Subject: A walking humanoid robot, 20 a year

Hello,

We build collaborative robot arms in small series. Visitors at fairs and two research labs keep asking us for a whole body, so we want a full-size bipedal humanoid robot: two seven-axis arms, two six-axis legs, a waist and a two-axis neck. We plan on 20 a year.

It stands 1.80 m tall, or 1.83 m on the round floor plate that it is shown on. The plate may be 700 mm across at most. With its arms hanging, the robot must pass an 800 mm doorway. Robot and plate together may weigh up to 120 kg. It walks indoors, on level floors.

Each arm, with a five-finger hand fitted, holds 3 kg at full stretch. From shoulder to tool face we need at least 700 mm, and the arm joints should turn at 150 degrees per second or faster. The labs will also fit our own grippers, so there must be a tool face to ISO 9409-1-50-4-M6 behind the hand. The robot should feel forces at its hands and feet, and see both the people ahead and the table in front of it.

It runs on 48 V from its own battery, for 1.7 hours at an average of 500 W. Our compact controller, 180 x 128 x 47 mm, travels inside. No cable may show or hang outside.

Someone standing behind it must be able to stop it by hand. That has to cut the power to the limbs through two channels, and the arms and legs must then keep their posture instead of dropping.

Parts and labour should stay near EUR 90,000 each. There is no money for moulds or dies, and two fitters will build all of them, so they need to test things on the bench before the body is closed.

Regards

---

**1. What the body has to carry**

I estimate the robot at 90 kg and size it for 100 kg, plus 6 kg in the hands.

- Stumble on one foot at 2 g: 2 × 106 × 9.81 = 2,080 N.
- Arm straight out: the palm is 910 mm from the shoulder, so the payload gives 3 × 9.81 × 0.91 = 27 N m. The arm itself, about 8 kg at 0.45 m, adds 35. Total 62 N m.
- Standing on one leg, with hips 182 mm from the middle and 20 kg per leg: 9.81 × (66 × 0.182 + 20 × 0.364) = 189 N m at hip roll.
- Squatting on both legs with the knees at 60 degrees: 86 × 9.81 × 0.2 / 2 = 84 N m per knee.

**2. A strain wave drive on every large axis**

A low-ratio gear walks more softly. At 10:1, though, matching 114 N m at the knee takes 114 / (10 × 0.75) = 15 N m from the motor. The 85 x 18 mm motor gives 1.9, so it would have to double in diameter and length, to about 170 mm across. That does not fit a leg about 140 mm wide. Strain wave gears do, and their hollow middle takes the cable.

One drive size would be simplest to build. But size 25 drives at the three wrist axes would add 1.1 kg each, or 20 N m at the shoulder: 82 N m against a lasting 75. So there are four sizes for 27 axes:

| Size | Axes | Needed, N m | Lasting / peak, N m |
|---|---|---|---|
| 14 | forearm twist, wrist, tool | 12 | 14 / 28 |
| 17 | upper arm twist, elbow | 30 | 37 / 54 |
| 25 | shoulders | 62 | 75 / 150 |
| 25 | ankle roll, weight on the foot's side edge | 66 | 75 / 150 |
| 32 | knee, hip pitch | 84 at the knee | 114 / 300 |
| 32 | hip roll | 189 | 142 / 300 |

Ankle pitch, waist and hip yaw use size 25 too; upright, the last two turn the body without lifting it. Ratios are 100:1, except 80:1 at knee and hip pitch, where 4,000 rpm gives 300 degrees per second. Hip roll keeps 100:1 because its 2.5 N m brake then holds 250 N m; at 80:1 it would hold 200, too close to 189.

**3. One drive that can be tested on the bench**

All four sizes share one order: reducer with crossed roller bearing, frameless motor in a sleeve, rear bearing, brake, incremental ring, servo board, absolute ring, cable plate. They are 64 to 114 mm across and 75 to 106 long. Six long screws pass through the link's ring and the reducer into the sleeve, so one set clamps gear and motor to the link. Closed hollow units from stock would not go under the skin, so catalogue gear sets get slim housings to order.

The brakes close without current. That keeps the posture after a stop.

**4. Wires through a 9 mm hole**

With amplifiers in the torso, the elbow's shaft would have to pass nine motor leads, six brake leads and the encoder wires of three axes. Its bore is 9 mm. A servo board in each drive leaves one cable of 4 or 5 mm per limb, carrying 48 V and a CAN pair from board to board.

**5. Getting through the doorway**

The shoulder pitch drive is 96 mm long. It passes through the torso's side plate and reaches 21 mm inside it; wholly outside, it would widen the robot by 57 mm. At the hips, the two pitch drives end 5 mm from the midplane, which sets the 182 mm. Roll before pitch would shorten that lever. I keep the arm's order of pitch, roll, twist, because brackets, yokes and frames then share one form in arm and leg. The price is the torque at hip roll.

**6. Metal inside, printed skin outside**

The links are milled from 7075-T6. The shin link is a channel beside the calf. Its weakest section in sideways bending is the blade above the ankle, 9 thick and 72 wide, less an 11 mm cable window. With the stumble on the foot's far edge: 2,080 × 122 mm / 820 mm³ = 310 MPa, against a yield of about 460 in plate this thick.

The skin has 43 different printed shapes. Moulds at EUR 5,000 each would cost 215,000, or about 10,800 per robot over the first 20: an eighth of the target. So the covers are printed in PA12, mostly 2 mm thick (3 on the torso), and carry no body load.

**7. Feet, torso and head**

The ankle roll drive lies forward over the instep, with the force sensor beneath it. The foot is 292 x 126 mm on a 5 mm rubber sole.

Two 8 mm side plates and four decks carry a 1,000 Wh battery, the controller, the vision computer and the power board. The side plates rise through the covers as two lifting eyes. A 60 mm fan moves 38 m³/h at free flow, which carries off 100 W with about 8 K of warming. Behind the vents it moves less, so the real warming is to be measured. One depth camera looks out of the head, another down through the belly. The neck has two geared servos.

**Making**

- Links and pelvis: 7075-T6, milled from block or plate. In the frames, drilled reliefs keep cutter radii out of the drives' way.
- Torso plates and head brackets: 6061, milled from plate.
- Sleeves, output shafts and housings: 6061, turned.
- Rotor shafts: 42CrMo4, turned, with ground press seats.
- Covers and caps: PA12, printed and painted.
- Sole and windows: laser-cut. Floor plate: laser-cut steel with a welded rim.
- Bought: gears, motors, brakes, sensors, hands, servos, battery and computers.

**Assembly and service**

1. Build each drive, run it in and calibrate its encoders.
2. Screw the waist drive to the torso base, then add the pelvis frame and hip housings.
3. Build the legs as groups and hang them on the hip roll drives.
4. Add the torso decks with their electronics, the sides and the shoulder housings, test the stop circuit with the back cover alongside, then fit the torso covers.
5. Hang the arms, then fit the head.
6. Test the stop circuit and brakes, and set the joint zeros.

An arm comes off by its yoke's front cover and six screws, once its cable is freed from its plug behind the shoulder's rear cover. The shoulder's front cover stays trapped until the arm is off; the servo board is reached from behind.

**Check against the brief**

- Height 1.80 m, 1.83 m on the plate: met.
- Plate up to 700 mm: met, 620. It leaves about 50 mm outside the feet's corners.
- 800 mm doorway: met standing, 700 mm with the arms straight down and the palms turned back, so that the thumbs clear the thighs; the sway in walking may take 50 mm to each side and is to be tested.
- 120 kg: estimated at 105 kg with the plate. The pieces could add up to nearly 115, so to be weighed.
- Walking on level floors: to be tested. Each hip roll carries the body about half the time, which heats it like a steady 189 × √0.5 = 134 N m. That is under a tenth below its lasting 142, so its warming must first be worked out for the real gait.
- 3 kg at full stretch: to be tested. The drives' torque suffices; the wrist has the least reserve, 12 of 14 N m.
- Reach 700 mm: met, 808 to the tool face.
- 150 degrees per second: met; the drives are set to 180.
- Tool face: met, on the wrist sensor, once hand and adapter are off.
- Force and sight: met at the hands and for sight, with sensors in the wrists and two cameras. At full stretch, 3 kg and the hand put 36 N and under 5 N m on wrist sensors rated for 200 N and 8 N m. Missed at the feet: their sensors can measure a planned gait, but a stumble can overload them.
- 1.7 hours: not shown. 1,000 Wh × 0.85 / 500 W = 1.7 has no reserve for ageing, and the 0.85 is a guess. The usable share must be measured and a larger battery found room for if it falls short; the real draw is to be tested.
- Controller inside, no outside cables: met.
- Stop: two channels are built in, to be tested. If both contacts shared one coil circuit, one fault there could keep the limbs live. So each contact drops a contactor of its own, the two in series in the limbs' supply: one stands on the controller shelf, the other on a plate in front of it. The path that charges the drives beforehand bypasses only the second, through a relay that the second contact drops too, and power returns only if both contactors had opened. A safety assessor must accept the circuit. The brakes hold the limbs in standing poses; in mid-step the robot can still fall over. In a doorway the stop by hand is missed, as nobody may stand near enough to reach the button.
- Tests before the body is closed: met. The 27 drives run in alone on the bench. The stop button and the main switch sit in the back cover, which would leave the whole stop circuit untested until the end. So the fitters' bench kit holds an extension lead for each, and the circuit is first tested with that cover beside the open torso.
- EUR 90,000, and 20 a year by two fitters: not costed or timed. Quotes for the bought parts and the hours of a first build have to settle both. Four drive sizes, shared link forms and no moulds serve the price.

Weak spots, all still open:

- Hip roll exceeds its lasting torque on one leg, so it stands that way only briefly under power. A 2 g stumble asks 2 × 189 = 378 N m, over its peak of 300, so the hip then gives way. It needs a drive that peaks at 378 N m or more, which has still to be chosen and given room.
- Ankle pitch peaks at 150 N m. On one foot the weight may therefore lie at most 150 / 1,040 N = 144 mm ahead of the ankle, not out at the toe. The gait must keep to that. In a 2 g stumble only 72 mm remain, so a stronger ankle drive has to be worked out.
- With brakes closed, the robot tips backward at about 5 degrees, toward whoever pressed the stop. For this, a stumble and a stop in mid-step, the torso has its lifting eyes. Wherever the robot walks, slings lead from them to an 800 mm spreader bar, 500 mm higher, so that they clear the turning head, and an overhead line without slack holds the bar. Bar, slings and line are rated for 500 kg, and the arms stay below the slings. A catch doubles the weight, to 2 × 106 × 9.81 = 2,080 N; on one eye alone, leaning out 25 degrees, that puts about 60 MPa into the eye's root, against a yield of 240. No line passes a lintel, so while it walks through a doorway nobody may be within 3 m, its height and a stumbling step. Nobody can reach the stop button then, so it needs a radio stop as well, with two contacts, each in series with one of the button's. Its receiver has still to be chosen and given room in the torso.
- A 2 g landing on the heel's edge puts 2,080 × 0.17 = 350 N m into a foot sensor rated for 250, and one on the toe's edge 254. The gait must avoid both, but a stumble may not: the foot needs a sensor rated for at least 400 N m, a tenth over the 2,080 × 0.175 = 364 at the heel's rounded corner, perhaps a taller one. This need is missed. The sensor has still to be found, and its height under the ankle and its bolts worked out: the upper four stand 30 mm apart, where two of them would bear 364 / 0.03 / 2 = 6,100 N each.
- Thigh frame and foot upright have the least fatigue margin. Their life in steps must be calculated before release, and their sections thickened if it is short.
- Joint limits are kept by software; there are no hard stops. A control fault could overtwist the cables or drive limbs together, so the links need stops, or the drives an independent limit check.
- The crossed roller bearings' moment rating is still to be agreed with the gear supplier.

For the buyer: the model that follows still has the weaker foot sensors, hip roll drives and ankle pitch drives, no joint stops or independent limit check, and no radio stop. Its release waits for the stronger sensors and drives and for the stops or limit check, and its first walk through a doorway for the radio stop.

design.py (build123d, millimetres) builds the pieces and their assembly, and ends with product, the parts list, where each made piece names the folder of its shop programs. Its other words: bodies: what moves as one, the first standing still; joins: how the copies of a body hold; joints: a tree, each at 0 in the pose drawn; couples: gears, screws, belts and cables; cables: drawn only; order: each copy with the way it comes from, and how far; show: about six seconds of the product at work; yearly: how many are made in a year; spec: the ratings, loads, sizes and flows of such a product; drives: what moves each axis; tools: tool points with their payload; balances: it walks, flies, swims or balances. Part 1 of 4:

FILE: design.py
"""Full-size humanoid robot: two seven-axis arms, two six-axis legs, a waist and a two-axis neck.

Each large axis is one of four joint drives. Milled aluminium links join the drives, and printed covers close them.
A limb's pieces are drawn hanging, with x to the robot's left, y to its back and z up. Left and right limbs share their pieces.
"""

import math
from bisect import bisect
from collections import namedtuple
from functools import cache
from itertools import accumulate

from build123d import *


# Skeleton, above the soles
ANKLE_Z, SHIN, THIGH = 130, 385, 430
HIP_X, HIP_Z = 182, ANKLE_Z + SHIN + THIGH
YAW_DROP = 100  # hip centre to the seam of the hip yaw axis
WAIST_Z, SHOULDER_X, SHOULDER_Z = 1095, 295, 1515
PAN_Z, TILT_Z = 1571, 1655
A3_DROP, UPPER_ARM, ELBOW_OFFSET = 135, 350, 10
A5_DROP, FOREARM, A7_DROP = 85, 265, 155
STAND_D, STAND_H, STAND_Y, STAND_T, STAND_RIM, STAND_EDGE = 620, 30, -75, 6, 3, 0.5

ARM_FORWARD, ARM_OUT, ELBOW_BEND, FOREARM_TWIST = {1: 1, -1: 5}, {1: 12, -1: 14}, {1: 11, -1: 14}, {1: -20, -1: -12}
HAND_TURN, LEG_IN = {1: 0, -1: 40}, 1.5

# Where each output face lies from the limb's middle, and each cross bracket's root from its barrel's axis
SHOULDER_FACE, SHOULDER_ROOT = 44, 62  # the ankle shares these
ELBOW_FACE, WRIST_FACE, KNEE_FACE = 41, 37, 46
HIP_FACE, HIP_ROOT = 50, 71

# Cap screws to ISO 4762: pitch, clearance hole, head, counterbore, key
Screw = namedtuple("Screw", "pitch hole head bore key")
METRIC = {3: Screw(0.5, 3.4, 5.5, 6, 2.5), 4: Screw(0.7, 4.5, 7, 7.6, 3), 5: Screw(0.8, 5.5, 8.5, 9.5, 4), 6: Screw(1, 6.6, 10, 11, 5)}

# What stands behind a drive's motor comes in two sizes
Rear = namedtuple("Rear", "name journal bearing_d bearing_w shaft_bore tube tube_bore posts brake_d brake_h post_h ring_d ring_t fast_d board_d plug_r plate_h cable lead_pitch lead_hole leads bush anvil")
SMALL = Rear("S", 15, 24, 5, 12, 11, 9, 42, 54, 9, 12, 22, 2.5, 30, 56, 22, 5.5, 4, 8.2, 1.15, 2.8, 4.8, 22)
LARGE = Rear("L", 25, 37, 7, 20, 19, 16, 60, 76, 12, 15, 32, 3, 44, 80, 32, 6.5, 5, 12, 2.15, 4.2, 6.4, 34)

# Joint drives, by the size of their strain wave gear. Closed hollow units from stock would not go under the skin, so the reducers are catalogue
# gear sets in slim housings made to order. z = 0 is the output face, and the drive lies below it
Drive = namedtuple("Drive", "size ratio d pcd screw screw_len pilot ring flange out_d out_pcd out_screw out_len disc pin motor_d stack motor_len gap_d rotor_bore rim rear")
D14 = Drive(14, 100, 64, 56, 3, 30, 48, 6, 19, 40, 30, 3, 12, 7, 2.5, 50, 8, 16, 35, 26, 1.6, SMALL)
D17 = Drive(17, 100, 74, 66, 3, 30, 58, 7, 21, 50, 38, 4, 16, 8, 2.5, 60, 10, 19, 43, 33, 1.8, SMALL)
D25 = Drive(25, 100, 94, 84, 4, 40, 74, 9, 27, 66, 52, 5, 16, 9, 3.5, 76, 10, 20, 55, 44, 2, LARGE)
D32 = Drive(32, 80, 114, 102, 5, 40, 90, 10, 27, 82, 66, 6, 20, 9, 3.5, 85, 18, 29, 63, 51, 2.2, LARGE)
DRIVES = (D14, D17, D25, D32)
D32_ROLL = D32._replace(ratio=100)  # hip roll carries the whole body beside the standing leg
BOLTS, FIRST_BOLT, PIN_ANGLE, PIN_H = 6, 30, 180, 3  # both bolt circles of a drive, and the pins that clock it
POST_ANGLES, LINK_PLUG, SHAFT_PLUG, LEAD_ANGLE, BRAKE_ANGLE = (60, 180, 300), 0, 120, 240, 153
RUN_GAP, PRESS, BEARING_FIT, SLIP, LOOSE, BOND, LEAD_IN = 1, 0.03, 0.01, 0.06, 0.15, 0.03, 0.5
BOARD_T, CABLE_PLATE_T, BRAKE_FLANGE, ENCODER_T, TUBE_PILOT = 1.6, 2.5, 2, 2, 2
TUBE_SEAT, TUBE_LEDGE, TUBE_SINK = 8, 0.75, 0.3  # the output shaft's head: the depth of its seat, the ledge that it stops on, and how far it lies under the output face
RING_GAP, RING_HUB, SET_SCREW, SET_SCREW_Z = 2, 3.5, (2, 3), 1.6  # the absolute ring: its gap to the board, its hub's length, and its screw behind the magnet
READER_INSET, FAST_T, FAST_POLES = 1, 2.5, 20  # how far its reader stands inside its rim; the incremental ring is larger, so that the two fields stay apart, and is read at its rim

# Milled links
# A cross bracket carries a drive square to the one before it: half height of its neck; half height, front and back of its saddle; the saddle's diameter round the drive, and where it ends
Cross = namedtuple("Cross", "drive face root neck saddle start back rim tip")
SHOULDER_CROSS = Cross(D25, SHOULDER_FACE, SHOULDER_ROOT, 19, 27, -38, -28, 98, -18)
HIP_CROSS = Cross(D32_ROLL, HIP_FACE, HIP_ROOT, 21, 32, -42, -35, D32.d, -48.5)
CROSS_COLLAR, COLLAR_GAP, SADDLE_GAP = 5.5, 0.5, 0.2  # the collar before a cross bracket's ring, and how far collar and saddle stand off the drive
# A yoke joins two outputs: its plate's inner and outer face, half width, the heights where it bends, its foot's back and front, its covers' screws and parting
Yoke = namedtuple("Yoke", "upper face inner outer lower drop offset half waist bend knee back front screw_z side_screw parting")
UPPER_ARM_YOKE = Yoke(D25, SHOULDER_FACE, 55, 63.5, D17, A3_DROP, 0, 28, 66, 66, 118, 25, 36, 126, (30, 113), (66, 111))
FOREARM_LINK = Yoke(D17, ELBOW_FACE, 47.5, 55, D14, A5_DROP, ELBOW_OFFSET, 18, 52, 57, 74, 20, 36, 81, (27, 74), (57, 72))
HIP_LINK = Yoke(D32, HIP_FACE, 61, 73.5, D25, YAW_DROP, 0, 34, 60, 68, 88, 33, 50, 95, (42, 87), (84, 84))
# A frame holds two drives: rails' outer face and half depth, where they taper and end, where the plate begins, the neck's sides, back and height, how far it cradles the lower drive, its window, its covers' screws
Frame = namedtuple("Frame", "upper top lower face centre rail depth taper narrow floor bend neck back neck_z cradle window screws neck_screws")
UPPER_ARM_FRAME = Frame(D17, A3_DROP, D17, ELBOW_FACE, (-ELBOW_OFFSET, UPPER_ARM), 43.5, 15, 186, 34, 232, 290, (-2, 24), -6, 292, 12, (11, 16, 246, 290), 172, (14, 303, 303))
FOREARM_FRAME = Frame(D14, A5_DROP, D14, WRIST_FACE, (0, FOREARM), 38.5, 14, 135, 35, 171, 197, (-22, 22), -8, 215, 12, (0, 24, 182, 220), 124, (17, 212, 228))
THIGH_FRAME = Frame(D25, YAW_DROP, D32, KNEE_FACE, (0, THIGH), 56, 20, 165, 52, 210, 298, (-64, 21.5), -12, 356, 46, (-6, 44, 226, 322), 155, None)
HAUNCH_X, HAUNCH_DEPTH, HAUNCH_Z = 50, 28, (124, 146)  # the thigh's rails deepen toward the yaw drive's ring: where their bevel ends, their half depth, and where they run out
RAIL_GAP, RAIL_SCREW, CORNER_R, CABLE_WINDOW, RELIEF_D = 1, 8, 6, 11, 7
WRIST_PLATE, WRIST_BRIDGE, WRIST_RAIL, WRIST_HALF = (43.5, 50), (60, 68), (38.5, 12), 20
SHIN_PLATE, SHIN_RIB_X, SHIN_WEB, SHIN_RIB, SHIN_SCREWS = (55, 64), 22, 7.5, 8, (112, 270)
SHIN_FRONT, SHIN_BACK, SHIN_KNEE_BACK, SHIN_KNEE_X, SHIN_BULKHEAD = -46, 32, 12, 50.3, 200
SHIN_NECK, SHIN_POCKET = 62, 88  # the neck under the knee: where it starts to deepen, and where the channel opens
UPRIGHT_HALF, UPRIGHT_BACK, FOOT_PLATE_T, FOOT_SENSOR, FOOT_SENSOR_Y, FOOT_BOLT = 28, 33, 10, (76, 25), -104, 15
UPRIGHT_BASE, CRADLE_BORE, CRADLE_D, CRADLE_FILLET = 9, 94.4, 99.4, 20  # the foot upright's base, and its cradle round the roll drive
FOOT_SCREWS = (-190, 28)
CHEEK_X, CHEEK_R, CHEEK_BORE, PELVIS_TOP, PELVIS_T, PELVIS_HALF = (46, 56), 68.5, 96, 1047, 14, 46
HIP_CUP_PCD, HIP_CUP_STEP, HIP_CUP_NOSE = 127, 101, 118
SHOULDER_CUP_D, SHOULDER_FLANGE, SHOULDER_PCD, SHOULDER_SPIGOT = 102, (124, 9), 113, 100
WAIST_NECK_D, WAIST_NECK_BORE = 92, 18
SIDE_X, SIDE_T, SIDE_HALF, SIDE_TOP, DECK_HALF, DECK_T, FRAME_BOLT = 158, 8, 62, 1577, 70, 10, 46
SHELF_Z = (1208, 1385)
EYE_HALF, EYE_TOP, EYE_Z, EYE_D = 18, 1613, 1599, 12  # the lifting eyes on the torso's side plates
SERVO_D, SERVO_H, SERVO_OUT, SERVO_PCD, SERVO_OUT_PCD, SERVO_PLATE = 46, 40, 28, 38, 20, 6
NECK_POST_D, NECK_POST_TOP, TILT_FACE, HEAD_SHELF, HEAD_PLATE, HEAD_CAMERA_Y = 40, 1607, 27, 1737, 6, -62
SENSOR_D, SENSOR_H, SENSOR_PCD, MOUNT_T, ADAPTER_T = 80, 29, 71, 9, 12
FLANGE_D, FLANGE_RECESS, FLANGE_PCD, FLANGE_PIN, FLANGE_PIN_DEPTH = 63, 31.5, 50, 6, 7  # ISO 9409-1-50-4-M6
HAND_SPIGOT, KNUCKLE, FINGER_PITCH, THUMB_ROOT = (31, 14), (6, -108), 20, (-22, 27, -58)

# Bought boxes on the decks: middle, size, half spacing of their screws
Unit = namedtuple("Unit", "x y size screws")
BATTERY, SHUNT = Unit(0, 0, (250, 130, 150), (100, 52)), Unit(141, 0, (26, 100, 44), (0, 30))
CONTROLLER, CONTACTOR = Unit(-62, 0, (180, 128, 47), (70, 52)), Unit(132, 0, (40, 66, 56), (0, 26))
COMPUTER, POWER_BOARD, FAN_X = Unit(-104, 0, (96, 110, 52), (36, 44)), Unit(104, 0, (92, 120, BOARD_T), (40, 54)), 70
CONTACTOR_AT, CONTACTOR_PLATE_T = (57, 1416), 5  # the second contactor, on a plate in front of the controller shelf
CAMERA, CAMERA_SCREW, IMU, UNIT_GRIP = (124, 26, 29), 47.5, (44, 22, 14), 4.7
SOCKETS = {"battery": (18, -44), "contactor": (18, -29), "controller": (-22, -46), "shunt": (-30, -24), "right leg": (-30, -6), "waist": (-30, 12), "right arm": (-14, 48), "left arm": (14, 48), "stop": (-36, 36), "coil": (38, 36), "second coil": (-4, -48)}
XT60_PITCH = 7.2
STOP_AT, CHARGE_AT, SWITCH_AT, SWITCH_PANEL, SWITCH_TRAVEL = (0, 1330), (-70, 1235), (70, 1235), 2, 2.5
STOP_RIB_X, STOP_RIB = 26, (4, 24)

# Covers
UPPER_LUG, ELBOW_LUG, WRIST_LUG_FRONT, HIP_LUG = 66, 57.5, 53, 76
CAPS = {"Shoulder": 80, "Elbow": 66, "Wrist": 46, "Hip": 78, "Knee": 62, "Ankle": 58}
CAP_T, CAP_SINK, DISC_T, CAP_GROOVE = 3, 0.6, 2.5, 4
WALL, SEAM, BOSS_D, BOSS_FLOOR, COVER_SCREW = 2, 0.3, 9, 2.5, 8
SHOULDER_R, SHOULDER_NECK, SHOULDER_BACK, SHOULDER_INWARD = 51.5, 50, 64, 30
HIP_R, HIP_NECK, HIP_BACK, HIP_INWARD = 60, 56, 68, 20
ELBOW_R, ELBOW_BACK, WRIST_R, WRIST_TOP = 48, 60, 43, 57
KNEE_R, KNEE_HALF, KNEE_FOLD = 60, 66, 125
ANKLE_R, FORK_HALF, GUARD_HALF, GUARD_TOP = 52, 70, 53, 148

# Lofted skins, from the top down: z, right, left, front, back, fullness (2 is an ellipse)
UPPER_YOKE = [(52, -52, 52, -72, -12, 3.4), (-10, -52, 52, -72, -4, 3.4), (-50, -51, 51, -71, 26, 3.3), (-85, -50, 50, -64, 46, 2.7), (-112, -49.5, 49.5, -54, 49.5, 2.2), (-132, -49, 49, -50, 49, 2.1)]
UPPER_ARM_ROWS = [(-139, -49, 49, -49, 49, 2.2), (-185, -47, 48, -48, 48, 2.4), (-230, -40, 45, -46, 44, 2.7), (-262, -28, 43, -43.5, 43, 2.9), (-290, -18, 40, -43.5, 43, 3.2), (-345, -16, 37, -43.5, 42, 3.4)]
FOREARM_YOKE = [(47, -47, 47, -61, -15, 3.4), (-8, -46, 47, -61, -8, 3.4), (-34, -33, 48, -61, 22, 3.4), (-52, -25, 50, -62, 38, 3.3), (-68, -28, 52, -54, 42, 2.5), (-84, -32, 52, -45, 42, 2.2)]
FOREARM_ROWS = [(-85.5, -42.5, 42.5, -44, 43, 2.3), (-125, -43, 43, -46, 45, 2.7), (-180, -42, 42, -48, 48, 3.3), (-240, -42, 42, -48, 49, 4), (-307, -42, 42, -48, 49, 4.5)]
WRIST_LUG = [(31, -31, 31, -56, -20, 3.6), (-15, -31, 31, -56, -18, 3.6), (-65, -29, 29, -55, -14, 3.6), (-110, -27, 27, -49, -12, 3.2), (-152, -25, 25, -44.5, -12, 2.8)]
HIP_YOKE = [(60, -60, 60, -82, -10, 3.6), (-8, -60, 60, -82, 0, 3.6), (-45, -54, 54, -82, 40, 4.1), (-72, -52, 52, -81, 58, 3.7), (-99, -52, 52, -66, 62, 2.6)]
# Faceted skins: z, half width, front, back, front bevel across and deep, back bevel, edge radius
THIGH_ROWS = [(-100.5, 52, -64, 62, 30, 36, 30, 38), (-150, 59, -67, 63, 33, 38, 33, 40), (-205, 65, -72, 63, 30, 32, 35, 34), (-260, 64, -75, 61, 19, 22, 32, 16),
              (-320, 63, -76, 53, 14, 18, 24, 8), (-375, 63, -75, 28, 11, 15, 14, 6), (-429.5, 63, -73, 0, 9, 13, 10, 6)]
SHIN_ROWS = [(-0.5, 66, -73, 0, 11, 15, 8, 6), (-55, 67, -73, 27, 13, 20, 10, 6), (-105, 69, -72, 49, 15, 26, 18, 8), (-160, 71, -70, 63, 17, 30, 24, 9),
             (-215, 72, -68, 62, 17, 30, 24, 9), (-275, 71, -61, 50, 13, 20, 16, 7), (-330, 69, -51, 43, 7, 9, 8, 5), (-385, 69, -47, 45, 6, 7, 6, 4)]
# Torso: z, half width, half width of the breast plate, its front, the front at the corners, the back at the corners
TORSO_ROWS = [(1585, 181, 160, -116, -114, 60), (1580, 185, 168, -120, -118, 66), (1510, 185, 168, -141, -136, 88), (1504, 185, 134, -143, -134, 90), (1494, 185, 107, -146, -133, 93),
              (1480, 185, 88, -150, -132, 98), (1460, 185, 78, -156, -131, 104), (1430, 185, 76, -165, -130, 114), (1187, 185, 76, -160, -130, 114), (1096, 179, 76, -133, -108, 92), (1091, 174, 74, -127, -103, 87)]
TORSO_WALL, TORSO_SEAM, TORSO_CORNER, BACK_HALF, BACK_RISE = 3, 1428, 11, 115, 24
TORSO_GROOVES, GROOVE = [[(162, 1538), (118, 1522), (86, 1494)], [(86, 1179), (124, 1148), (160, 1112)]], (2, 1)  # arcs on each side of the front; width, depth
BELLY_SLOT, BELLY_SLOT_Z = (140, 36), 1158
PELVIS_FRONT = [(0, 850), (48, 850), (61, 880), (84, 1055), (0, 1055)]
PELVIS_SIDE = [(-56, 850), (56, 850), (82, 880), (82, 1055), (-82, 1055), (-82, 880)]
HEAD_FRONT = [(0, 1600, 0), (62, 1600, 12), (62, 1692, 38), (100, 1722, 30), (130, 1724, 12), (143, 1782, 14), (0, 1782, 0)]
HEAD_SIDE = [(-40, 1595, 0), (34, 1595, 0), (52, 1640, 40), (52, 1695, 40), (72, 1735, 30), (66, 1790, 0), (-84, 1790, 0), (-74, 1648, 20)]
HEAD_EDGE, HEAD_WINDOW, HEAD_WINDOW_Z, CREST = 9, (144, 36), 1751, (170, 96, 18)
NECK_GAP, NECK_GAP_X, NECK_GAP_R, CHIN_NOTCH_Z = (62, 110), 2, 16, 1618  # the opening under the head, and how high it reaches in the chin
FOOT_TOE, FOOT_HEEL, SOLE_T = -226, 66, 5
FOOT_W, FOOT_CORNER, FOOT_RIM, FOOT_STEP, FOOT_H = 126, 26, 24, 9, 44
INSTEP_R, INSTEP_HALF, INSTEP_END, BAND_FROM, NOSE_FOOT = 51, 32, -170, -128, -214

UP = (Align.CENTER, Align.CENTER, Align.MIN)
DOWN = (Align.CENTER, Align.CENTER, Align.MAX)


# ---------------------------------------------------------------- drawing aids

def polar(r, angle, z=0):
    return (r * math.cos(math.radians(angle)), r * math.sin(math.radians(angle)), z)


def outline(points):
    """A flat face through corners (u, v) or (u, v, radius); a negative radius is a chamfer."""
    corners = []
    for before, p, after in zip([points[-1], *points], points, [*points[1:], points[0]]):
        at = Vector(p[:2])
        corners += [at - (Vector(q[:2]) - at).normalized() * p[2] for q in (before, after)] if len(p) > 2 and p[2] < 0 else [at]
    return rounded(Face(Wire.make_polygon(corners)), [p for p in points if len(p) > 2 and p[2] > 0])


def rounded(face, corners):
    """The face with the corner nearest each (u, v, radius) rounded."""
    face = face.face()
    for u, v, radius in corners:
        face = face.fillet_2d(radius, [min(face.vertices(), key=lambda corner: math.hypot(corner.X - u, corner.Y - v))])
    return face if face.normal_at().Z > 0 else -face


def inset(face, by):
    return Face(face.outer_wire().offset_2d(-by, kind=Kind.INTERSECTION)) if by else face


def tangent(point, d, side, centre=(0, 0)):
    """Where a line from the point touches a circle; side 1 lies anticlockwise of the point."""
    u, v = point[0] - centre[0], point[1] - centre[1]
    turn = math.atan2(v, u) + side * math.acos(d / 2 / math.hypot(u, v))
    return (centre[0] + d / 2 * math.cos(turn), centre[1] + d / 2 * math.sin(turn))


def with_round_end(points, d, centre=(0, 0)):
    """A face through the points, anticlockwise, closed round a circle from the last to the first."""
    a, b = tangent(points[-1], d, 1, centre), tangent(points[0], d, -1, centre)
    start, end = (math.atan2(p[1] - centre[1], p[0] - centre[0]) for p in (a, b))
    middle = Vector(centre) + Vector(polar(d / 2, math.degrees(start + (end - start) % math.tau / 2)))
    lines = Wire.make_polygon([b, *(p[:2] for p in points), a], close=False)
    return rounded(Face(Wire([*lines.edges(), Edge.make_three_point_arc(a, middle, b)])), [p for p in points if len(p) > 2])


def both_sides(half):
    """A half outline that starts and ends on the middle line, with its mirror image."""
    return half[1:-1] + [(-p[0], *p[1:]) for p in half[-2:0:-1]]


def prism(face, axis, a, b):
    """A face drawn as seen along the axis (x: y and z; y: x and z; z: x and y), from a to b."""
    plane = {"x": Plane.YZ.offset(min(a, b)), "y": Plane.XZ.offset(-max(a, b)), "z": Plane.XY.offset(min(a, b))}[axis]
    return Solid.extrude(plane * face.face(), plane.z_dir * abs(b - a))


def block(x0, x1, y0, y1, z0, z1):
    return Solid.make_box(x1 - x0, y1 - y0, z1 - z0, Plane((x0, y0, z0)))


def rod(d, start, way, length):
    return Solid.make_cylinder(d / 2, length, Plane(start, z_dir=way))


def turned(points, plane=Plane.XY):
    """The solid that an outline (radius, height) sweeps round the plane's z axis."""
    return plane * Solid.revolve(Plane.XZ * outline(points), 360, Axis.Z)


def disc(d, u=0, v=0):
    return Face(Wire.make_circle(d / 2, Plane((u, v, 0))))


def slab(w, h, r, u=0, v=0):
    return outline([(u + i * w / 2, v + j * h / 2, r) for i, j in ((-1, -1), (1, -1), (1, 1), (-1, 1))])


def oval(w, h, u=0, v=0):
    return slab(w, h, min(w, h) / 2 - 0.1, u, v)


def spin(points):
    """Adds to the piece what an outline (radius, height) sweeps round z."""
    revolve(Plane.XZ * outline(points), Axis.Z)


def drill(d, start, way, depth):
    add(rod(d, start, way, depth), mode=Mode.SUBTRACT)


def tap(size, start, way, depth, through=False):
    """A tapped hole; a blind one is drilled three pitches deeper."""
    drill(size, start, way, depth)
    if not through:
        drill(size - METRIC[size].pitch, start, way, depth + 3 * METRIC[size].pitch)


def bolt_circle(pcd, z=0, first=FIRST_BOLT, count=BOLTS):
    return [polar(pcd / 2, first + 360 / count * k, z) for k in range(count)]


def corners(half_x, half_y, x=0, y=0):
    return sorted({(x + i * half_x, y + j * half_y) for i in (-1, 1) for j in (-1, 1)})


def largest(shape):
    return max(shape.solids(), key=lambda solid: solid.volume)


def section(z, x0, x1, y0, y1, n):
    """A superellipse across z."""
    turns = [math.radians(36 + k) for k in range(361)]
    full = lambda t: math.copysign(abs(t) ** (2 / n), t)
    fine = [Vector((x0 + x1) / 2 + (x1 - x0) / 2 * full(math.cos(t)), (y0 + y1) / 2 + (y1 - y0) / 2 * full(math.sin(t)), z) for t in turns]
    run = [0, *accumulate((b - a).length for a, b in zip(fine, fine[1:]))]
    spots = [(bisect(run, s := run[-1] * k / 20) - 1, s) for k in range(20)]
    points = [fine[i] + (fine[i + 1] - fine[i]) * ((s - run[i]) / (run[i + 1] - run[i])) for i, s in spots]
    return Wire([Edge.make_spline(points, periodic=True, parameters=list(range(21)))])


def barrel_end(row, depth):
    """Rows that close a skin over this depth, round as seen from the front."""
    z, x0, x1, y0, y1, n = row
    x, y = (x0 + x1) / 2, (y0 + y1) / 2
    shares = [(f, 1 - 1.3 * (1 - f) ** 4) for f in (0.14, 0.25, 0.4, 0.55, 0.7, 0.82, 0.91, 0.97, 1)]
    return [(z + depth * (1 - math.sqrt(1 - f * f)), x + (x0 - x) * f, x + (x1 - x) * f, y + (y0 - y) * g, y + (y1 - y) * g, n) for f, g in shares]


def even(rows, count):
    """Rows at even steps, on curves that pass through the given ones and never overshoot them."""
    steps = [math.hypot(b[0] - a[0], max(abs(v - u) for u, v in zip(a[1:4], b[1:4]))) for a, b in zip(rows, rows[1:])]
    rates = [[(v - u) / h for u, v in zip(a, b)] for a, b, h in zip(rows, rows[1:], steps)]
    slopes = [rates[0], *([2 * p * q / (p + q) if p * q > 0 else 0 for p, q in zip(a, b)] for a, b in zip(rates, rates[1:])), rates[-1]]
    out = []
    for i in range(count):
        s, k = i * sum(steps) / (count - 1), 0
        while k < len(steps) - 1 and s > steps[k]:
            s, k = s - steps[k], k + 1
        t, h = s / steps[k], steps[k]
        out.append([(1 + 2 * t) * (1 - t) ** 2 * a + t * (1 - t) ** 2 * h * p + t * t * (3 - 2 * t) * b + t * t * (t - 1) * h * q for a, b, p, q in zip(rows[k], rows[k + 1], slopes[k], slopes[k + 1])])
    return out


def flowing(rows, wall=0, top=0, bottom=0):
    """A smooth solid through rows; with a wall, the room inside it. top, bottom: the radius of a round end; any other end stays open."""
    near = [(rows[max(k - 1, 0)], rows[min(k + 1, len(rows) - 1)]) for k in range(len(rows))]
    rows = [(r[0], *(r[i] + wall * math.hypot(1, (b[i] - a[i]) / (b[0] - a[0])) * (1 if i % 2 else -1) for i in range(1, 5)), r[5]) for r, (a, b) in zip(rows, near)]
    first = (rows[0][0] + (-wall if top else wall / 2), *rows[0][1:])
    last = (rows[-1][0] + (wall if bottom else -wall / 2), *rows[-1][1:])
    rows = (barrel_end(first, wall - top) if top else [first]) + rows[1:-1] + (barrel_end(last, bottom - wall)[::-1] if bottom else [last])
    return Solid.make_loft([section(*r) for r in even(rows, 18 if top or bottom else 12)])


def faceted(rows, wall=0):
    """A smooth solid with a flat front and bevelled edges; with a wall, the room inside it, open at the top."""
    wires = []
    for k, (z, half, front, back, across, deep, rear, radius) in enumerate(even(rows, 9)):
        half, front, back, ease, radius = half - wall, front + wall, back - wall, 0.58 * wall, radius - wall
        side = [(0, front), (half - across + ease, front, radius), (half, front + deep - ease, radius), (half, back - rear + ease, radius), (half - rear + ease, back, radius), (0, back)]
        wires.append(outline(both_sides(side)).outer_wire().moved(Pos(0, 0, z + wall / 2 * (k == 0))))
    return Solid.make_loft(wires)


def barrel(radius, a, b, round_a, round_b, plane, wall=0):
    """A drum along the plane's z axis from a to b, with rounded rims; with a wall, the room inside it."""
    return turned([(0, a + wall), (radius - wall, a + wall, max(round_a - wall, 0)), (radius - wall, b - wall, max(round_b - wall, 0)), (0, b - wall)], plane)


def along_y(x=0, z=0):
    return Plane((x, 0, z), x_dir=(0, 0, -1), z_dir=(0, 1, 0))


def along_x(y=0, z=0):
    return Plane((0, y, z), x_dir=(0, -0.8, 0.6), z_dir=(1, 0, 0))


# ---------------------------------------------------------------- skins: each gives a link's outside, or with a wall the room inside it

def cross_skin(radius, neck, root, back, wall):
    """A barrel along y, with a neck toward -x that meets the drive before it."""
    stub = rod(2 * (neck - wall), (-root + 0.5 - wall, 0, 0), (1, 0, 0), root - 0.5 + wall)
    return barrel(radius, -neck - 1.5, back, 3, 16, Plane((0, 0, 0), x_dir=(1, 0, 0), z_dir=(0, 1, 0)), wall).fuse(stub)


def shoulder_skin(wall=0):
    return cross_skin(SHOULDER_R, SHOULDER_NECK, SHOULDER_ROOT, SHOULDER_BACK, wall)


def hip_skin(wall=0):
    return cross_skin(HIP_R, HIP_NECK, HIP_ROOT, HIP_BACK, wall)


def swept_housing(d, start, inward, wall):
    """Where the pitch drive's housing lies, seen from a left and from a right limb that is rolled fully inward."""
    ways = [Vector(side, 0, -math.tan(math.radians(inward))).normalized() for side in (-1, 1)]
    return [rod(d + 2 * (RUN_GAP + wall), way * start, way, 99) for way in ways]


def upper_yoke_skin(wall=0):
    sweep, inner = math.hypot(SHOULDER_ROOT, SHOULDER_NECK) + 5 + wall, -SHOULDER_NECK - 2.5 - wall
    scoop = Solid.make_sphere(sweep, Plane.XZ) & block(-99, 99, inner, 99, -99, 99)
    housing = swept_housing(SHOULDER_CUP_D, SHOULDER_ROOT - 9, SHOULDER_INWARD, wall)
    return largest(flowing(UPPER_YOKE, wall, top=52).cut(scoop).cut(*housing).cut(block(-99, 99, inner, 99, -30, 99), block(-99, 99, -99, -UPPER_LUG + wall, -99, 99)))


def upper_arm_skin(wall=0):
    elbow = barrel(ELBOW_R, -ELBOW_FACE - 3.2, ELBOW_BACK, 3, 30, along_y(-ELBOW_OFFSET, -UPPER_ARM), wall)
    return flowing(UPPER_ARM_ROWS, wall).fuse(elbow)


def forearm_yoke_skin(wall=0):
    scoop = block(-99, 99, -ELBOW_FACE - 4.2 - wall, 99, -ELBOW_R - 2.5 - wall, 99)
    return flowing(FOREARM_YOKE, wall, top=47).cut(scoop, block(-99, 99, -99, -ELBOW_LUG + wall, -99, 99))


def forearm_skin(wall=0):
    step = prism(slab(200, 200, 5, -WRIST_FACE - 103.2 + wall, -FOREARM - 55 + wall), "x", -99, 99)
    return flowing(FOREARM_ROWS, wall, bottom=42).cut(step)


def wrist_skin(wall=0):
    lug = flowing(WRIST_LUG, wall, top=31).cut(block(-99, 99, -WRIST_FACE - 4.2 - wall, 99, -WRIST_TOP - 4 - wall, 99), block(-99, 99, -99, -WRIST_LUG_FRONT + wall, -99, 99))
    lug = lug.fuse(block(-22, 22, -WRIST_FACE - 6 - wall, -30, -WRIST_TOP - 6 - wall, -WRIST_TOP - 0.5 - wall))
    drum = turned([(0, -A7_DROP + 0.5 - wall), (WRIST_R - wall, -A7_DROP + 0.5 - wall), (WRIST_R - wall, -WRIST_TOP - wall, 4 - wall), (0, -WRIST_TOP - wall)])
    return drum.fuse(lug)


def hip_yoke_skin(wall=0):
    ridge, fall = -HIP_R - 2 - wall, 99 * math.tan(math.radians(HIP_INWARD))
    scoop = prism(outline([(-99, ridge - fall), (0, ridge + 0.5, 12), (99, ridge - fall), (99, 99), (-99, 99)]), "y", -HIP_NECK - 2.5 - wall, 99)
    return flowing(HIP_YOKE, wall, top=60).cut(scoop, block(-99, 99, -99, -HIP_LUG + wall, -99, 99)).cut(*swept_housing(HIP_CUP_NOSE, HIP_ROOT - 3 - wall, HIP_INWARD, wall))


def thigh_skin(wall=0):
    knee = along_x(0, -THIGH)
    leg = faceted(THIGH_ROWS, wall).cut(block(-99, 99, -99, 99, -THIGH - 9, -THIGH + 1 + wall), barrel(KNEE_R + 1.5 + wall, KNEE_FACE + 3 - wall, 99, 0, 0, knee))
    return leg.fuse(barrel(KNEE_R, -KNEE_HALF - 3, KNEE_FACE + 3.2, 3, 1, knee, wall))


def shin_skin(wall=0):
    knee, ankle, cheek = along_x(), along_x(0, -SHIN), KNEE_FACE + 4.2
    leg = faceted(SHIN_ROWS, wall).cut(block(-99, 99, -99, 99, -1 - wall, 9), barrel(KNEE_R + 1.5 + wall, -99, cheek + wall, 0, 0, knee))
    leg = leg.fuse(barrel(KNEE_R, cheek + 0.1, KNEE_HALF + 3, 1, 3, knee, wall), barrel(ANKLE_R, -FORK_HALF - 1, FORK_HALF + 1, 3, 3, ankle, wall))
    arch = [(-99, -70), (99, -70), (99, 40 + wall), (26, 56 + wall, 20), (-10, 64 + wall, 20), (-57, 96 + wall, 5), (-99, 96 + wall)]
    leg = leg.cut(prism(outline(arch), "x", -SHOULDER_BACK - 1 - wall, SHOULDER_NECK + 2.5 + wall).moved(Pos(0, 0, -SHIN)))
    recess = outline([(-99, 80), (-48 + wall, 80), (-59 + wall, GUARD_TOP + wall), (-99, GUARD_TOP + wall)])
    return largest(leg.cut(prism(recess, "x", -GUARD_HALF - wall, GUARD_HALF + wall).moved(Pos(0, 0, -SHIN))))


def torso_skin(wall=0):
    wires = []
    for k, (z, half, plate, front, corner, back) in enumerate(TORSO_ROWS):
        half, front, corner, back = half - wall, front + wall, corner + wall, back - wall
        side = [(0, front), (plate - wall / 2, front), (half - TORSO_CORNER, corner), (half - 3, corner + 4), (half, corner + TORSO_CORNER), (half, back), (BACK_HALF, back + BACK_RISE), (0, back + BACK_RISE)]
        lift = -wall if k == 0 else wall if k == len(TORSO_ROWS) - 1 else 0
        wires.append(Wire.make_polygon([(x, y, z + lift) for x, y in both_sides(side)]))
    return Solid.make_loft(wires, ruled=True)


def pelvis_skin(wall=0):
    solid = prism(inset(outline(both_sides(PELVIS_FRONT)), wall), "y", -99, 99) & prism(inset(outline(PELVIS_SIDE), wall), "x", -99, 99)
    return solid.fillet(4 - wall, solid.edges())


def head_skin(wall=0):
    solid = prism(inset(outline(both_sides(HEAD_FRONT)), wall), "y", -99, 99) & prism(inset(outline(HEAD_SIDE), wall), "x", -199, 199)
    sharp = [e for e in solid.edges() if e.bounding_box().size.Y < 30 or e.bounding_box().size.X > 1 or e.bounding_box().size.Z > 1]
    rims = [e for e in sharp if len(faces := [f for f in solid.faces() if any(e.is_same(k) for k in f.edges())]) == 2 and faces[0].normal_at(e @ 0.5).dot(faces[1].normal_at(e @ 0.5)) < 0.9]
    return solid.fillet(HEAD_EDGE - wall, rims)


def foot_skin(wall=0):
    """A low rim and a narrower deck on it, about the ankle's centre."""
    length, middle, floor = FOOT_HEEL - FOOT_TOE, (FOOT_HEEL + FOOT_TOE) / 2, SOLE_T - ANKLE_Z - wall
    tiers = []
    for back, height in ((wall, FOOT_RIM), (FOOT_STEP + wall, FOOT_H)):
        tier = prism(slab(FOOT_W - 2 * back, length - 2 * back, FOOT_CORNER - back, 0, middle), "z", floor, height - ANKLE_Z - wall)
        tiers.append(tier.fillet(6 - wall, tier.edges().group_by(Axis.Z)[-1]))
    return tiers[0].fuse(tiers[1])


def keyhole(wall=0):
    """The instep as seen from the front: a barrel on a pedestal."""
    half, radius, floor = INSTEP_HALF - wall, INSTEP_R - wall, FOOT_H - ANKLE_Z + RUN_GAP - wall
    crotch = -math.sqrt(radius ** 2 - half ** 2)
    return rounded(disc(2 * radius) + outline([(-half, floor), (half, floor), (half, 0), (-half, 0)]), [(side * half, crotch, 8 + wall) for side in (-1, 1)])


def instep_skin(wall=0):
    return prism(keyhole(wall), "y", INSTEP_END - wall, -SHOULDER_ROOT - 1.5 + wall)


def nose_skin(wall=0):
    side = outline([(INSTEP_END - SEAM + wall, -99), (INSTEP_END - SEAM + wall, 60), (INSTEP_END - 6 + wall, 60), (NOSE_FOOT + 8 + wall, -18, 70), (NOSE_FOOT + wall, -99)])
    return prism(keyhole(wall), "y", -250, -150) & prism(side, "x", -60, 60)


# ---------------------------------------------------------------- the joint drive

Levels = namedtuple("Levels", "seat back race stack floor end board plate top")


def levels(d):
    """Heights in a drive: the link's seat, the gear's back, the output race's back, the stator stack's front, the sleeve's floor and end, the board, the cable plate and its top."""
    seat = -RUN_GAP - d.ring
    back = seat - d.flange
    floor = back - 4 - d.motor_len
    end = floor - d.rear.bearing_w
    board = end - BRAKE_FLANGE - d.rear.post_h
    plate = board - BOARD_T - d.rear.plate_h
    return Levels(seat, back, seat - 6, back - 3 - (d.motor_len - d.stack) / 2, floor, end, board, plate, plate - CABLE_PLATE_T)


def hub_d(d):
    """The output shaft's pilot, on which the next link is centred."""
    return d.rear.tube + 5


def head_d(d):
    """The output shaft's head, which closes the anvil's way through the reducer."""
    return d.rear.anvil + 2 * TUBE_LEDGE


def sleeve_r(d):
    return d.motor_d / 2 + (2.5 if d.rear is SMALL else 3)


def cup_r(d):
    return round(d.size * 1.27 - 0.5, 1)


def make_reducer_housing(d):
    """Circular spline and the outer race of the crossed roller bearing."""
    z, mouth, hub = levels(d), d.out_d / 2 + 0.3, d.rear.journal / 2 + 4.3
    with BuildPart() as housing:
        spin([(d.pilot / 2 - SLIP / 2, -2, -LEAD_IN), (d.pilot / 2 - SLIP / 2, z.seat), (d.d / 2, z.seat, -0.3), (d.d / 2, z.back, -0.3), (d.motor_d / 2, z.back), (d.motor_d / 2, z.back - 2, -LEAD_IN), (hub, z.back - 2), (hub, z.back + 1),
              (cup_r(d) + 0.2, z.back + 1), (cup_r(d) + 0.2, z.back + 8), (mouth, z.back + 8), (mouth, -5), (mouth + 1.7, -5), (mouth + 1.7, -2)])
        with Locations(*bolt_circle(d.pcd, z.seat)):
            Hole(METRIC[d.screw].hole / 2, d.flange)
        with Locations(polar(d.pcd / 2, PIN_ANGLE, z.seat)):
            Cylinder((d.pin - LOOSE) / 2, PIN_H, align=UP)
    return housing.part


def make_reducer_output(d):
    """Inner race and the flexspline's cup. Its bore lets a tubular anvil through to the wave generator's hub."""
    z, bore, seat = levels(d), d.rear.anvil / 2, head_d(d) / 2
    with BuildPart() as output:
        spin([(seat, 0, -0.3), (d.out_d / 2, 0, -LEAD_IN), (d.out_d / 2, z.race), (cup_r(d), z.race), (cup_r(d), z.back + 2), (cup_r(d) - 0.8, z.back + 2), (cup_r(d) - 0.8, z.race - 0.8), (bore, z.race - 0.8), (bore, -TUBE_SEAT), (seat, -TUBE_SEAT)])
        with Locations(*bolt_circle(d.out_pcd)):
            Hole(d.out_screw / 2, d.out_len - d.disc + 2)
        with Locations(polar(d.out_pcd / 2, PIN_ANGLE)):
            Cylinder((d.pin - LOOSE) / 2, PIN_H, align=UP)
    return output.part


def make_wave_generator(d):
    z, bore = levels(d), d.rear.journal / 2
    with BuildPart() as cam:
        spin([(bore, z.back + 8), (cup_r(d) - 1, z.back + 8, -LEAD_IN), (cup_r(d) - 1, z.back + 2), (bore + 4, z.back + 2), (bore + 4, z.back - 2.5), (bore, z.back - 2.5, -0.3)])
    return cam.part


def make_lip_seal(d):
    lip, rim = d.out_d / 2 - 0.3, d.out_d / 2 + 2
    with BuildPart() as seal:
        spin([(lip, -3), (rim - 1, -2), (rim, -2), (rim, -5), (rim - 1, -5), (lip, -3.6)])
    return seal.part


def make_stator(d):
    """The lamination stack, with potted end turns on both sides."""
    z, tall, outer, inner = levels(d), (d.motor_len - d.stack) / 2, d.motor_d / 2 - d.rim - 0.4, d.gap_d / 2 + 1.3
    with BuildPart() as stator:
        spin([(d.gap_d / 2, z.stack), (d.motor_d / 2, z.stack), (d.motor_d / 2, z.stack - d.stack), (d.gap_d / 2, z.stack - d.stack)])
        for face, way in ((z.stack, 1), (z.stack - d.stack, -1)):
            spin([(inner, face), (outer, face), (outer, face + way * tall, -1), (inner, face + way * tall, -1)])
    return stator.part


def make_rotor(d):
    z = levels(d)
    with BuildPart() as rotor:
        spin([(d.rotor_bore / 2, z.stack + 2), (d.gap_d / 2 - 0.6, z.stack + 2), (d.gap_d / 2 - 0.6, z.stack - d.stack - 2), (d.rotor_bore / 2, z.stack - d.stack - 2)])
    return rotor.part


def make_motor_sleeve(d):
    """Holds the stator and the rear bearing; the link's screws end in its flange."""
    z, r, bore, body = levels(d), d.rear, d.motor_d / 2 + 0.02, sleeve_r(d)
    through = (d.pcd - d.screw) / 2 > body
    flange, room, shoulder = 9 if through else 14, d.motor_d / 2 - d.rim + 0.6, z.stack - d.stack
    with BuildPart() as sleeve:
        spin([(bore, z.back, -LEAD_IN), (d.d / 2, z.back, -0.3), (d.d / 2, z.back - flange, -0.3), (body, z.back - flange), (body, z.end, -LEAD_IN), (r.bearing_d / 2 - 1.5, z.end), (r.bearing_d / 2 - 1.5, z.end + 1),
              ((r.bearing_d + BOND) / 2, z.end + 1), ((r.bearing_d + BOND) / 2, z.floor, -LEAD_IN), (room, z.floor), (room, shoulder), (bore, shoulder)])
        for at in bolt_circle(d.pcd, z.back):
            tap(d.screw, at, (0, 0, -1), flange if through else 9.5, through)
        for angle in POST_ANGLES:
            tap(3, polar(r.posts / 2, angle, z.end), (0, 0, 1), r.bearing_w, through=True)
        drill(r.bush, polar(r.posts / 2, LEAD_ANGLE, z.end), (0, 0, 1), r.bearing_w)  # motor leads
    return sleeve.part


def make_rotor_shaft(d, stock=0):
    """Pressed into the wave generator; carries rotor, bearing, brake disc and incremental ring on falling steps. stock: on the two ground seats."""
    z, r = levels(d), d.rear
    journal, seat, bore, tail = r.journal / 2, (d.rotor_bore - BOND) / 2, r.shaft_bore / 2, z.end - r.brake_h - 0.5
    cam, bearing, brake = journal + PRESS / 2 + stock, journal + BEARING_FIT / 2 + stock, journal - 0.25 - BOND / 2
    with BuildPart() as shaft:
        spin([(bore, z.back + 7), (cam, z.back + 7, -LEAD_IN - stock), (cam, z.back - 2.5), (seat + 1.5, z.back - 2.5), (seat + 1.5, z.stack + 2), (seat, z.stack + 2), (seat, z.stack - d.stack - 2, -LEAD_IN),
              (journal + 1.2, z.stack - d.stack - 2), (journal + 1.2, z.floor + 1), (bearing, z.floor + 1), (bearing, z.end - 0.5, -0.2 - stock), (brake, z.end - 0.5),
              (brake, tail, -0.2), (journal - 0.5 - BOND / 2, tail), (journal - 0.5 - BOND / 2, tail - ENCODER_T, -0.3), (bore, tail - ENCODER_T)])
    return shaft.part


def make_output_shaft(d):
    """Bonded in the reducer's output; runs back through the rotor shaft to the absolute ring, and shields the cable."""
    z, r, pilot, head = levels(d), d.rear, (hub_d(d) - SLIP) / 2, (head_d(d) - SLIP) / 2
    with BuildPart() as shaft:
        spin([(r.tube_bore / 2, TUBE_PILOT, -1), (pilot, TUBE_PILOT, -LEAD_IN), (pilot, -TUBE_SINK), (head, -TUBE_SINK, -0.3), (head, -TUBE_SEAT, -0.3),
              ((r.tube - SLIP) / 2, -TUBE_SEAT), ((r.tube - SLIP) / 2, z.top, -0.3), (r.tube_bore / 2, z.top, -0.3)])
    return shaft.part


def make_bearing_ring(r, outer):
    split = r.journal / 2 + 0.16 * (r.bearing_d - r.journal)
    inside, outside = (split + 0.1, r.bearing_d / 2) if outer else (r.journal / 2, split)
    with BuildPart() as ring:
        spin([(inside, 0, 0 if outer else -0.3), (outside, 0, -0.3 * outer), (outside, r.bearing_w, -0.3 * outer), (inside, r.bearing_w, 0 if outer else -0.3)])
    return ring.part


def make_brake_body(r):
    """Coil, springs and armature; z = 0 is its face on the sleeve."""
    hub, rim = r.journal / 2 + 3, r.posts / 2 - 6
    with BuildPart() as body:
        spin([(hub, 0), (r.brake_d / 2, 0), (r.brake_d / 2, -r.brake_h, -LEAD_IN), (hub, -r.brake_h), (hub, -4.2), (rim, -4.2), (rim, -1.8), (hub, -1.8)])
        for angle in (*POST_ANGLES, LEAD_ANGLE):
            with Locations(Rot(0, 0, angle) * Pos(r.posts / 2 + 10, 0, 1 if angle == LEAD_ANGLE else -BRAKE_FLANGE)):
                add(prism(oval(30, 10), "z", -20, 0), mode=Mode.SUBTRACT)
        with Locations(*(polar(r.posts / 2, angle) for angle in POST_ANGLES)):
            Hole(METRIC[3].hole / 2, BRAKE_FLANGE)
    return body.part


def make_brake_disc(r):
    bore, rim, end = r.journal / 2 - 0.25, r.posts / 2 - 6.5, -r.brake_h - 0.5
    with BuildPart() as friction:
        spin([(bore, -0.5), (bore + 2.7, -0.5), (bore + 2.7, -2), (rim, -2), (rim, -4), (bore + 2.7, -4), (bore + 2.7, end), (bore, end)])
    return friction.part


def make_grommet(hole, bore, length):
    """A rubber sleeve with a collar; z = 0 is the face that the collar lies on."""
    with BuildPart() as grommet:
        spin([(bore / 2, 1, -0.3), (hole / 2 + 1, 1), (hole / 2 + 1, 0), (hole / 2 + 0.1, 0), (hole / 2 + 0.1, -length, -0.4), (bore / 2, -length)])
    return grommet.part


def make_incremental_ring(r):
    bore = (r.journal - 1) / 2
    with BuildPart() as ring:
        spin([(bore, 0), (r.fast_d / 2, 0), (r.fast_d / 2, -FAST_T), (bore, -FAST_T)])
    return ring.part


def make_absolute_ring(r):
    """On a hub with a set screw, so that it comes off when the board is changed."""
    bore, hub, end = r.tube / 2, r.tube / 2 + SET_SCREW[1], -r.ring_t - RING_HUB
    with BuildPart() as ring:
        spin([(bore, 0), (r.ring_d / 2, 0), (r.ring_d / 2, -r.ring_t), (hub, -r.ring_t), (hub, end, -0.3), (bore, end)])
        drill(SET_SCREW[0], (0, 0, -r.ring_t - SET_SCREW_Z), (1, 0, 0), hub)
    return ring.part


def make_set_screw():
    size, length = SET_SCREW
    with BuildPart() as screw:
        spin([(0, 0), (size / 2, 0), (size / 2, -length, -0.24), (0, -length)])
        with BuildSketch():
            RegularPolygon(0.45, 6, major_radius=False)
        extrude(amount=-1.2, mode=Mode.SUBTRACT)
    return screw.part


def make_servo_board(r):
    with BuildPart() as board:
        Cylinder(r.board_d / 2, BOARD_T, align=UP)
        Hole(r.tube / 2 + 1)
        with Locations(*(polar(r.posts / 2, -angle) for angle in POST_ANGLES)):
            Hole(1.6)
        with Locations(*(Rot(0, 0, -LEAD_ANGLE) * Pos(r.posts / 2, k * r.lead_pitch) for k in (-1, 0, 1))):
            Hole(r.lead_hole / 2)  # the motor's leads
    return board.part


def make_cable_plate(r):
    """Stands on the board's posts, steadies the output shaft by its ring's hub, and carries the cables to their plugs; z = 0 is the board."""
    with BuildPart() as plate:
        with BuildSketch(Plane.XY.offset(-r.plate_h - CABLE_PLATE_T)):
            Circle(r.board_d / 2)
            Circle(r.tube / 2 + SET_SCREW[1] + 0.3, mode=Mode.SUBTRACT)
            with PolarLocations(r.plug_r + 5, 3, LINK_PLUG):
                RectangleRounded(19, 20, 2, mode=Mode.SUBTRACT)
        extrude(amount=CABLE_PLATE_T)
        with Locations(*(polar(r.posts / 2, angle) for angle in POST_ANGLES)):
            Cylinder(BOSS_D / 2, r.plate_h, align=DOWN)
        for angle in POST_ANGLES:
            drill(METRIC[3].hole, polar(r.posts / 2, angle), (0, 0, -1), BOSS_FLOOR)
            drill(6.4, polar(r.posts / 2, angle, -BOSS_FLOOR), (0, 0, -1), 20)
    return plate.part


def make_standoff(height):
    """Hexagon of 5.5 across flats, with a stud M3 x 6."""
    across, stud, pitch = 5.5, 6, METRIC[3].pitch
    with BuildPart() as standoff:
        Cylinder(0.59 * across, height, align=UP)
        chamfer(standoff.edges().filter_by(GeomType.CIRCLE), 0.08 * across)
        with BuildSketch():
            RegularPolygon(across / 2, 6, major_radius=False, rotation=30)
        extrude(amount=height, mode=Mode.INTERSECT)
        with Locations((0, 0, height)):
            Cylinder(1.5, stud, align=DOWN, mode=Mode.SUBTRACT)
        Cylinder(1.5 - 0.65 * pitch, 1.5 * pitch, align=DOWN)
        with Locations((0, 0, -1.5 * pitch)):
            Cylinder(1.5, stud - 1.5 * pitch, align=DOWN)
        chamfer(standoff.edges().group_by(Axis.Z)[0], 0.6 * pitch)
    return standoff.part


def make_cap_screw(size, length, button=False):
    head, top = (5.7, 1.65) if button else (METRIC[size].head, size)
    with BuildPart() as screw:
        spin([(0, -length), (size / 2, -length), (size / 2, 0), (head / 2, 0), *([(head / 2, 0.4), (1.5, top)] if button else [(head / 2, top)]), (0, top)])
        with BuildSketch(Plane.XY.offset(top)):
            RegularPolygon((2 if button else METRIC[size].key) / 2, 6, major_radius=False)
        extrude(amount=-0.55 * top, mode=Mode.SUBTRACT)
    return screw.part


def ring_seat(d, place, collar=0):
    """Cuts what a drive's housing needs in a link: pilot bore, sunk screw holes and pin hole; the holes go on through a collar."""
    top, floor, seat, screw = collar - RUN_GAP, (COLLAR_GAP if collar else 0) - RUN_GAP, levels(d).seat, METRIC[d.screw]
    cuts = [turned([(0, floor), (d.pilot / 2, floor), (d.pilot / 2, seat + LEAD_IN), (d.pilot / 2 + LEAD_IN, seat), (0, seat)]), rod(d.pin, polar(d.pcd / 2, PIN_ANGLE, top), (0, 0, -1), top - seat)]
    for at in bolt_circle(d.pcd, top):
        cuts += [rod(screw.hole, at, (0, 0, -1), top - seat), rod(screw.bore, at, (0, 0, -1), collar + d.screw + 0.3)]
    add([place * cut for cut in cuts], mode=Mode.SUBTRACT)


def output_seat(d, place, thick=0):
    """Cuts what a drive's output needs in a link: pilot bore, screw holes and pin hole; in a thicker hub the heads are sunk, and a groove takes the cable."""
    screw, deep = METRIC[d.out_screw], thick or d.disc
    cuts = [turned([(0, 0), (hub_d(d) / 2 + LEAD_IN, 0), (hub_d(d) / 2, LEAD_IN), (hub_d(d) / 2, deep), (0, deep)]), rod(d.pin, polar(d.out_pcd / 2, PIN_ANGLE), (0, 0, 1), PIN_H + 2 if thick else deep)]
    for x, y, _ in bolt_circle(d.out_pcd):
        cuts += [rod(screw.hole, (x, y, 0), (0, 0, 1), deep)] + ([rod(screw.bore, (x, y, d.disc), (0, 0, 1), thick - d.disc)] if thick else [])
    if thick:
        width = 7 if d.rear is SMALL else 11
        cuts.append(prism(oval(d.out_d / 2 + 10 + width, width, d.out_d / 4 + 5), "z", thick - d.rear.cable - 1.5, thick))
    add([place * cut for cut in cuts], mode=Mode.SUBTRACT)


# ---------------------------------------------------------------- milled and turned links

X, Y, Z = Vector(1, 0, 0), Vector(0, 1, 0), Vector(0, 0, 1)

def facing(at, way, cable_side):
    """The place of a drive, or of its output alone: the output face at this point, looking this way."""
    return Plane(at, x_dir=cable_side, z_dir=way).location


def cover_taps(screws):
    for at, way, *through in screws:
        tap(3, at, -way, through[0] if through else 6.5, through=bool(through))


def cross_seats(c):
    """A cross bracket's place on the output before it, and its own drive's place."""
    return facing((-c.root, 0, 0), X, Y), facing((0, -c.face, 0), -Y, -X)


def cross_screws(c):
    """Where the covers are screwed on: the point on the link, and the way out of it."""
    return [((-c.root + 6.5, -c.face + RUN_GAP, 0), -Y), ((-c.root + c.drive.disc / 2, c.drive.out_d / 2 - 1, 0), Y)]


def cross_ring(c):
    """The ring as seen along its drive. Beyond the saddle it is no larger than the drive, so that the cover's rib passes over it."""
    if c.rim == c.drive.d:
        return disc(c.rim)
    reach = math.sqrt(c.rim ** 2 / 4 - c.tip ** 2)
    return (disc(c.rim) & slab(200, 200, 0, c.tip - 100)) + with_round_end([(c.tip, reach), (c.tip, -reach)], c.drive.d)


def cross_plan(c, half):
    """The ring, joined to the root over this half height."""
    meet = -math.sqrt(c.rim ** 2 / 4 - half ** 2)
    return rounded(cross_ring(c) + slab(c.root, 2 * half, 0, -c.root / 2), [(meet, side * half, CORNER_R) for side in (-1, 1)])


def make_cross_bracket(c):
    """A ring square to a root. A collar bridges the ring's counterbores, and a saddle under the drive spreads the load past the nearest screws."""
    d, front = c.drive, -c.face + RUN_GAP
    seat, lip = front + d.ring, -math.sqrt(d.out_d ** 2 / 4 - c.saddle ** 2)
    flanks = cross_plan(c, c.saddle) if c.rim > d.d else slab(c.root, 2 * c.saddle, 0, -c.root / 2)
    saddle = (flanks & slab(200, 200, 0, c.tip - 100)) - disc(d.d + 2 * SADDLE_GAP)
    root = rounded((disc(d.out_d) + slab(-c.start, 2 * c.saddle, 0, c.start / 2)) - slab(10, 99, 0, d.out_d / 2 + 4), [(lip, side * c.saddle, CORNER_R) for side in (-1, 1)])
    with BuildPart() as bracket:
        add(prism(cross_ring(c), "y", front - CROSS_COLLAR, front))
        add(prism(cross_plan(c, c.neck), "y", front, c.start))
        add(prism(cross_plan(c, c.saddle), "y", c.start, seat))
        add(prism(saddle, "y", seat, c.back))
        add(prism(root, "x", -c.root, -c.root + d.disc))
        drill(d.out_d + 2 * RUN_GAP, (0, seat, 0), -Y, d.ring + CROSS_COLLAR)
        output_seat(d, cross_seats(c)[0])
        ring_seat(d, cross_seats(c)[1], CROSS_COLLAR)
        cover_taps(cross_screws(c))
    return bracket.part


def yoke_seats(y):
    return facing((0, -y.face, 0), -Y, -Z), facing((y.offset, 0, -y.drop), Z, X)


def yoke_screws(y):
    front = [((y.offset + side * (y.half - 8), -y.front, -y.screw_z), -Y) for side in (-1, 1)]
    return front + [((y.offset + side * y.half, -y.side_screw[0], -y.side_screw[1]), side * X) for side in (-1, 1)]


def make_yoke(y):
    hub, foot = y.upper.out_d, y.lower.out_d / 2
    front = with_round_end([(y.offset - y.half, -y.waist, 20), (y.offset - y.half, -y.drop), (y.offset + y.half, -y.drop), (y.offset + y.half, -y.waist, 20)], hub)
    top = -y.drop + y.lower.disc
    gusset = min(y.waist + 0.8 * (y.inner - y.back), y.knee - 5)
    side = outline([(-y.outer, hub), (-y.outer, -y.bend, 20), (-y.front, -y.knee, CORNER_R), (-y.front, -y.drop), (foot, -y.drop), (foot, top), (-y.back, top), (-y.back, -gusset - 2, CORNER_R), (-y.inner, -y.waist - 2, CORNER_R), (-y.inner, hub)])
    plan = slab(199, 99, 0, 0, -49.5) + slab(2 * y.half, 2 * foot, min(y.half, foot) - 1, y.offset)
    with BuildPart() as yoke:
        add(prism(front, "y", -99, 99))
        add(prism(side, "x", -99, 99), mode=Mode.INTERSECT)
        add(prism(plan, "z", -y.drop - 1, 99), mode=Mode.INTERSECT)
        add(rod(hub - 2, (0, -y.face, 0), -Y, y.inner - y.face))
        output_seat(y.upper, yoke_seats(y)[0], y.outer - y.face)
        output_seat(y.lower, yoke_seats(y)[1])
        reach = (hub / 2 + 2, -top - 8)
        add(prism(oval(CABLE_WINDOW, reach[1] - reach[0], y.offset / 2, -sum(reach) / 2), "y", -99, 0), mode=Mode.SUBTRACT)
        cover_taps(yoke_screws(y))
    return yoke.part


def frame_seats(f):
    return facing((0, 0, -f.top), Z, Y), facing((f.centre[0], -f.face, -f.centre[1]), -Y, Z)


def frame_screws(f):
    if f is THIGH_FRAME:
        return [((side * 12 - 10 * (side < 0), -f.face + RUN_GAP, -f.neck_z + 14), -Y) for side in (-1, 1)] + [((side * (f.rail - 3.5), f.depth, -f.screws), Y) for side in (-1, 1)]
    x, front, back = f.neck_screws
    rails = [((i * f.rail, j * RAIL_SCREW, -f.screws), i * X, f.rail - f.upper.d / 2 - RAIL_GAP) for j in (-1, 1) for i in (-1, 1)]
    return rails + [((x, RUN_GAP - f.face, -front), -Y), ((x, f.back, -back), Y)]


def rails_plan(d, rail, depth, haunched=False):
    """A ring with two ears, as seen along its axis."""
    ears = [(rail, -depth), (rail, depth)]
    if haunched:
        ears = [(HAUNCH_X, -HAUNCH_DEPTH), *ears, (HAUNCH_X, HAUNCH_DEPTH)]
    half = with_round_end(ears, d.d) & slab(200, 200, 0, 100)
    return half + half.rotate(Axis.Z, 180)


def relieve(inner, z, way):
    """Drilled reliefs where the rails meet a ring, so that no cutter's radius stands in the drive's way."""
    off = RELIEF_D / 2 - 1.1
    for side in (-1, 1):
        drill(RELIEF_D, (side * (inner - off), -60, z + way * off), Y, 120)


def make_frame(f):
    top, (x, z), outer = -f.top - RUN_GAP, (f.centre[0], -f.centre[1]), -f.face + RUN_GAP
    seat, inner, under = outer + f.lower.ring, f.upper.d / 2 + RAIL_GAP, top - f.upper.ring
    flare = [(-f.narrow, -f.window[3], 30)] if f.neck[0] < -f.narrow else []
    flanks = [(f.neck[1], -f.neck_z, 30), (f.narrow, -f.floor - 4, 20), (f.rail, -f.taper, 30), (f.rail, top), (-f.rail, top), (-f.rail, -f.taper, 30), (-f.narrow, -f.floor - 4, 12), *flare, (f.neck[0], -f.neck_z + 6, 20)]
    lip, radius = z + f.lower.d / 2 - f.cradle, f.lower.d / 2
    ends = [(u, z if abs(u - x) < radius else lip) for u in f.neck]  # a flank that passes outside the ring ends at the cradle's lip
    crotches = [(u, z + math.sqrt(radius ** 2 - (u - x) ** 2), 10) if v == z else (x - math.sqrt(radius ** 2 - (v - z) ** 2), v, CORNER_R) for u, v in ends]
    front = rounded(outline([*flanks, *ends]) + disc(f.lower.d, x, z), crotches)
    haunched = f is THIGH_FRAME
    plan = rails_plan(f.upper, f.rail, f.depth, haunched)
    head = [(f.depth, -HAUNCH_Z[1], 20), (HAUNCH_DEPTH, -HAUNCH_Z[0]), (HAUNCH_DEPTH, top)] if haunched else [(f.depth, top)]
    side = outline([*head, *((-y, *rest) for y, *rest in head[::-1]), (-f.depth, -f.floor + 8, 30), (outer, -f.bend, 30), (outer, z - 99), (seat, z - 99), (seat, lip), (f.back, lip), (f.back, -f.neck_z, 30), (f.depth, -f.floor - 14, 20)])
    slim = inner - (f.rail - f.narrow) + 0.5
    window = outline(both_sides([(0, under), (inner, under), (inner, -f.taper, 30), (slim, -f.floor, CORNER_R), (0, -f.floor)]))
    with BuildPart() as frame:
        add(prism(front - window, "y", -99, 99))
        add(prism(side, "x", -99, 99), mode=Mode.INTERSECT)
        drill(f.lower.d + 2, (x, seat, z), Y, 60)
        if haunched:
            add(prism(slab(200, 200, 0) - plan, "z", -f.screws, top), mode=Mode.SUBTRACT)
        add(prism(plan, "z", under, top))
        relieve(inner, under, -1)
        middle, width, start, end = f.window
        add(prism(slab(width, end - start, 7.5, middle, -(start + end) / 2), "y", -99, 99), mode=Mode.SUBTRACT)
        ring_seat(f.upper, frame_seats(f)[0])
        ring_seat(f.lower, frame_seats(f)[1])
        cover_taps(frame_screws(f))
    return frame.part


WRIST_SEATS = facing((0, -WRIST_FACE, 0), -Y, -Z), facing((0, 0, -A7_DROP), -Z, -Y)
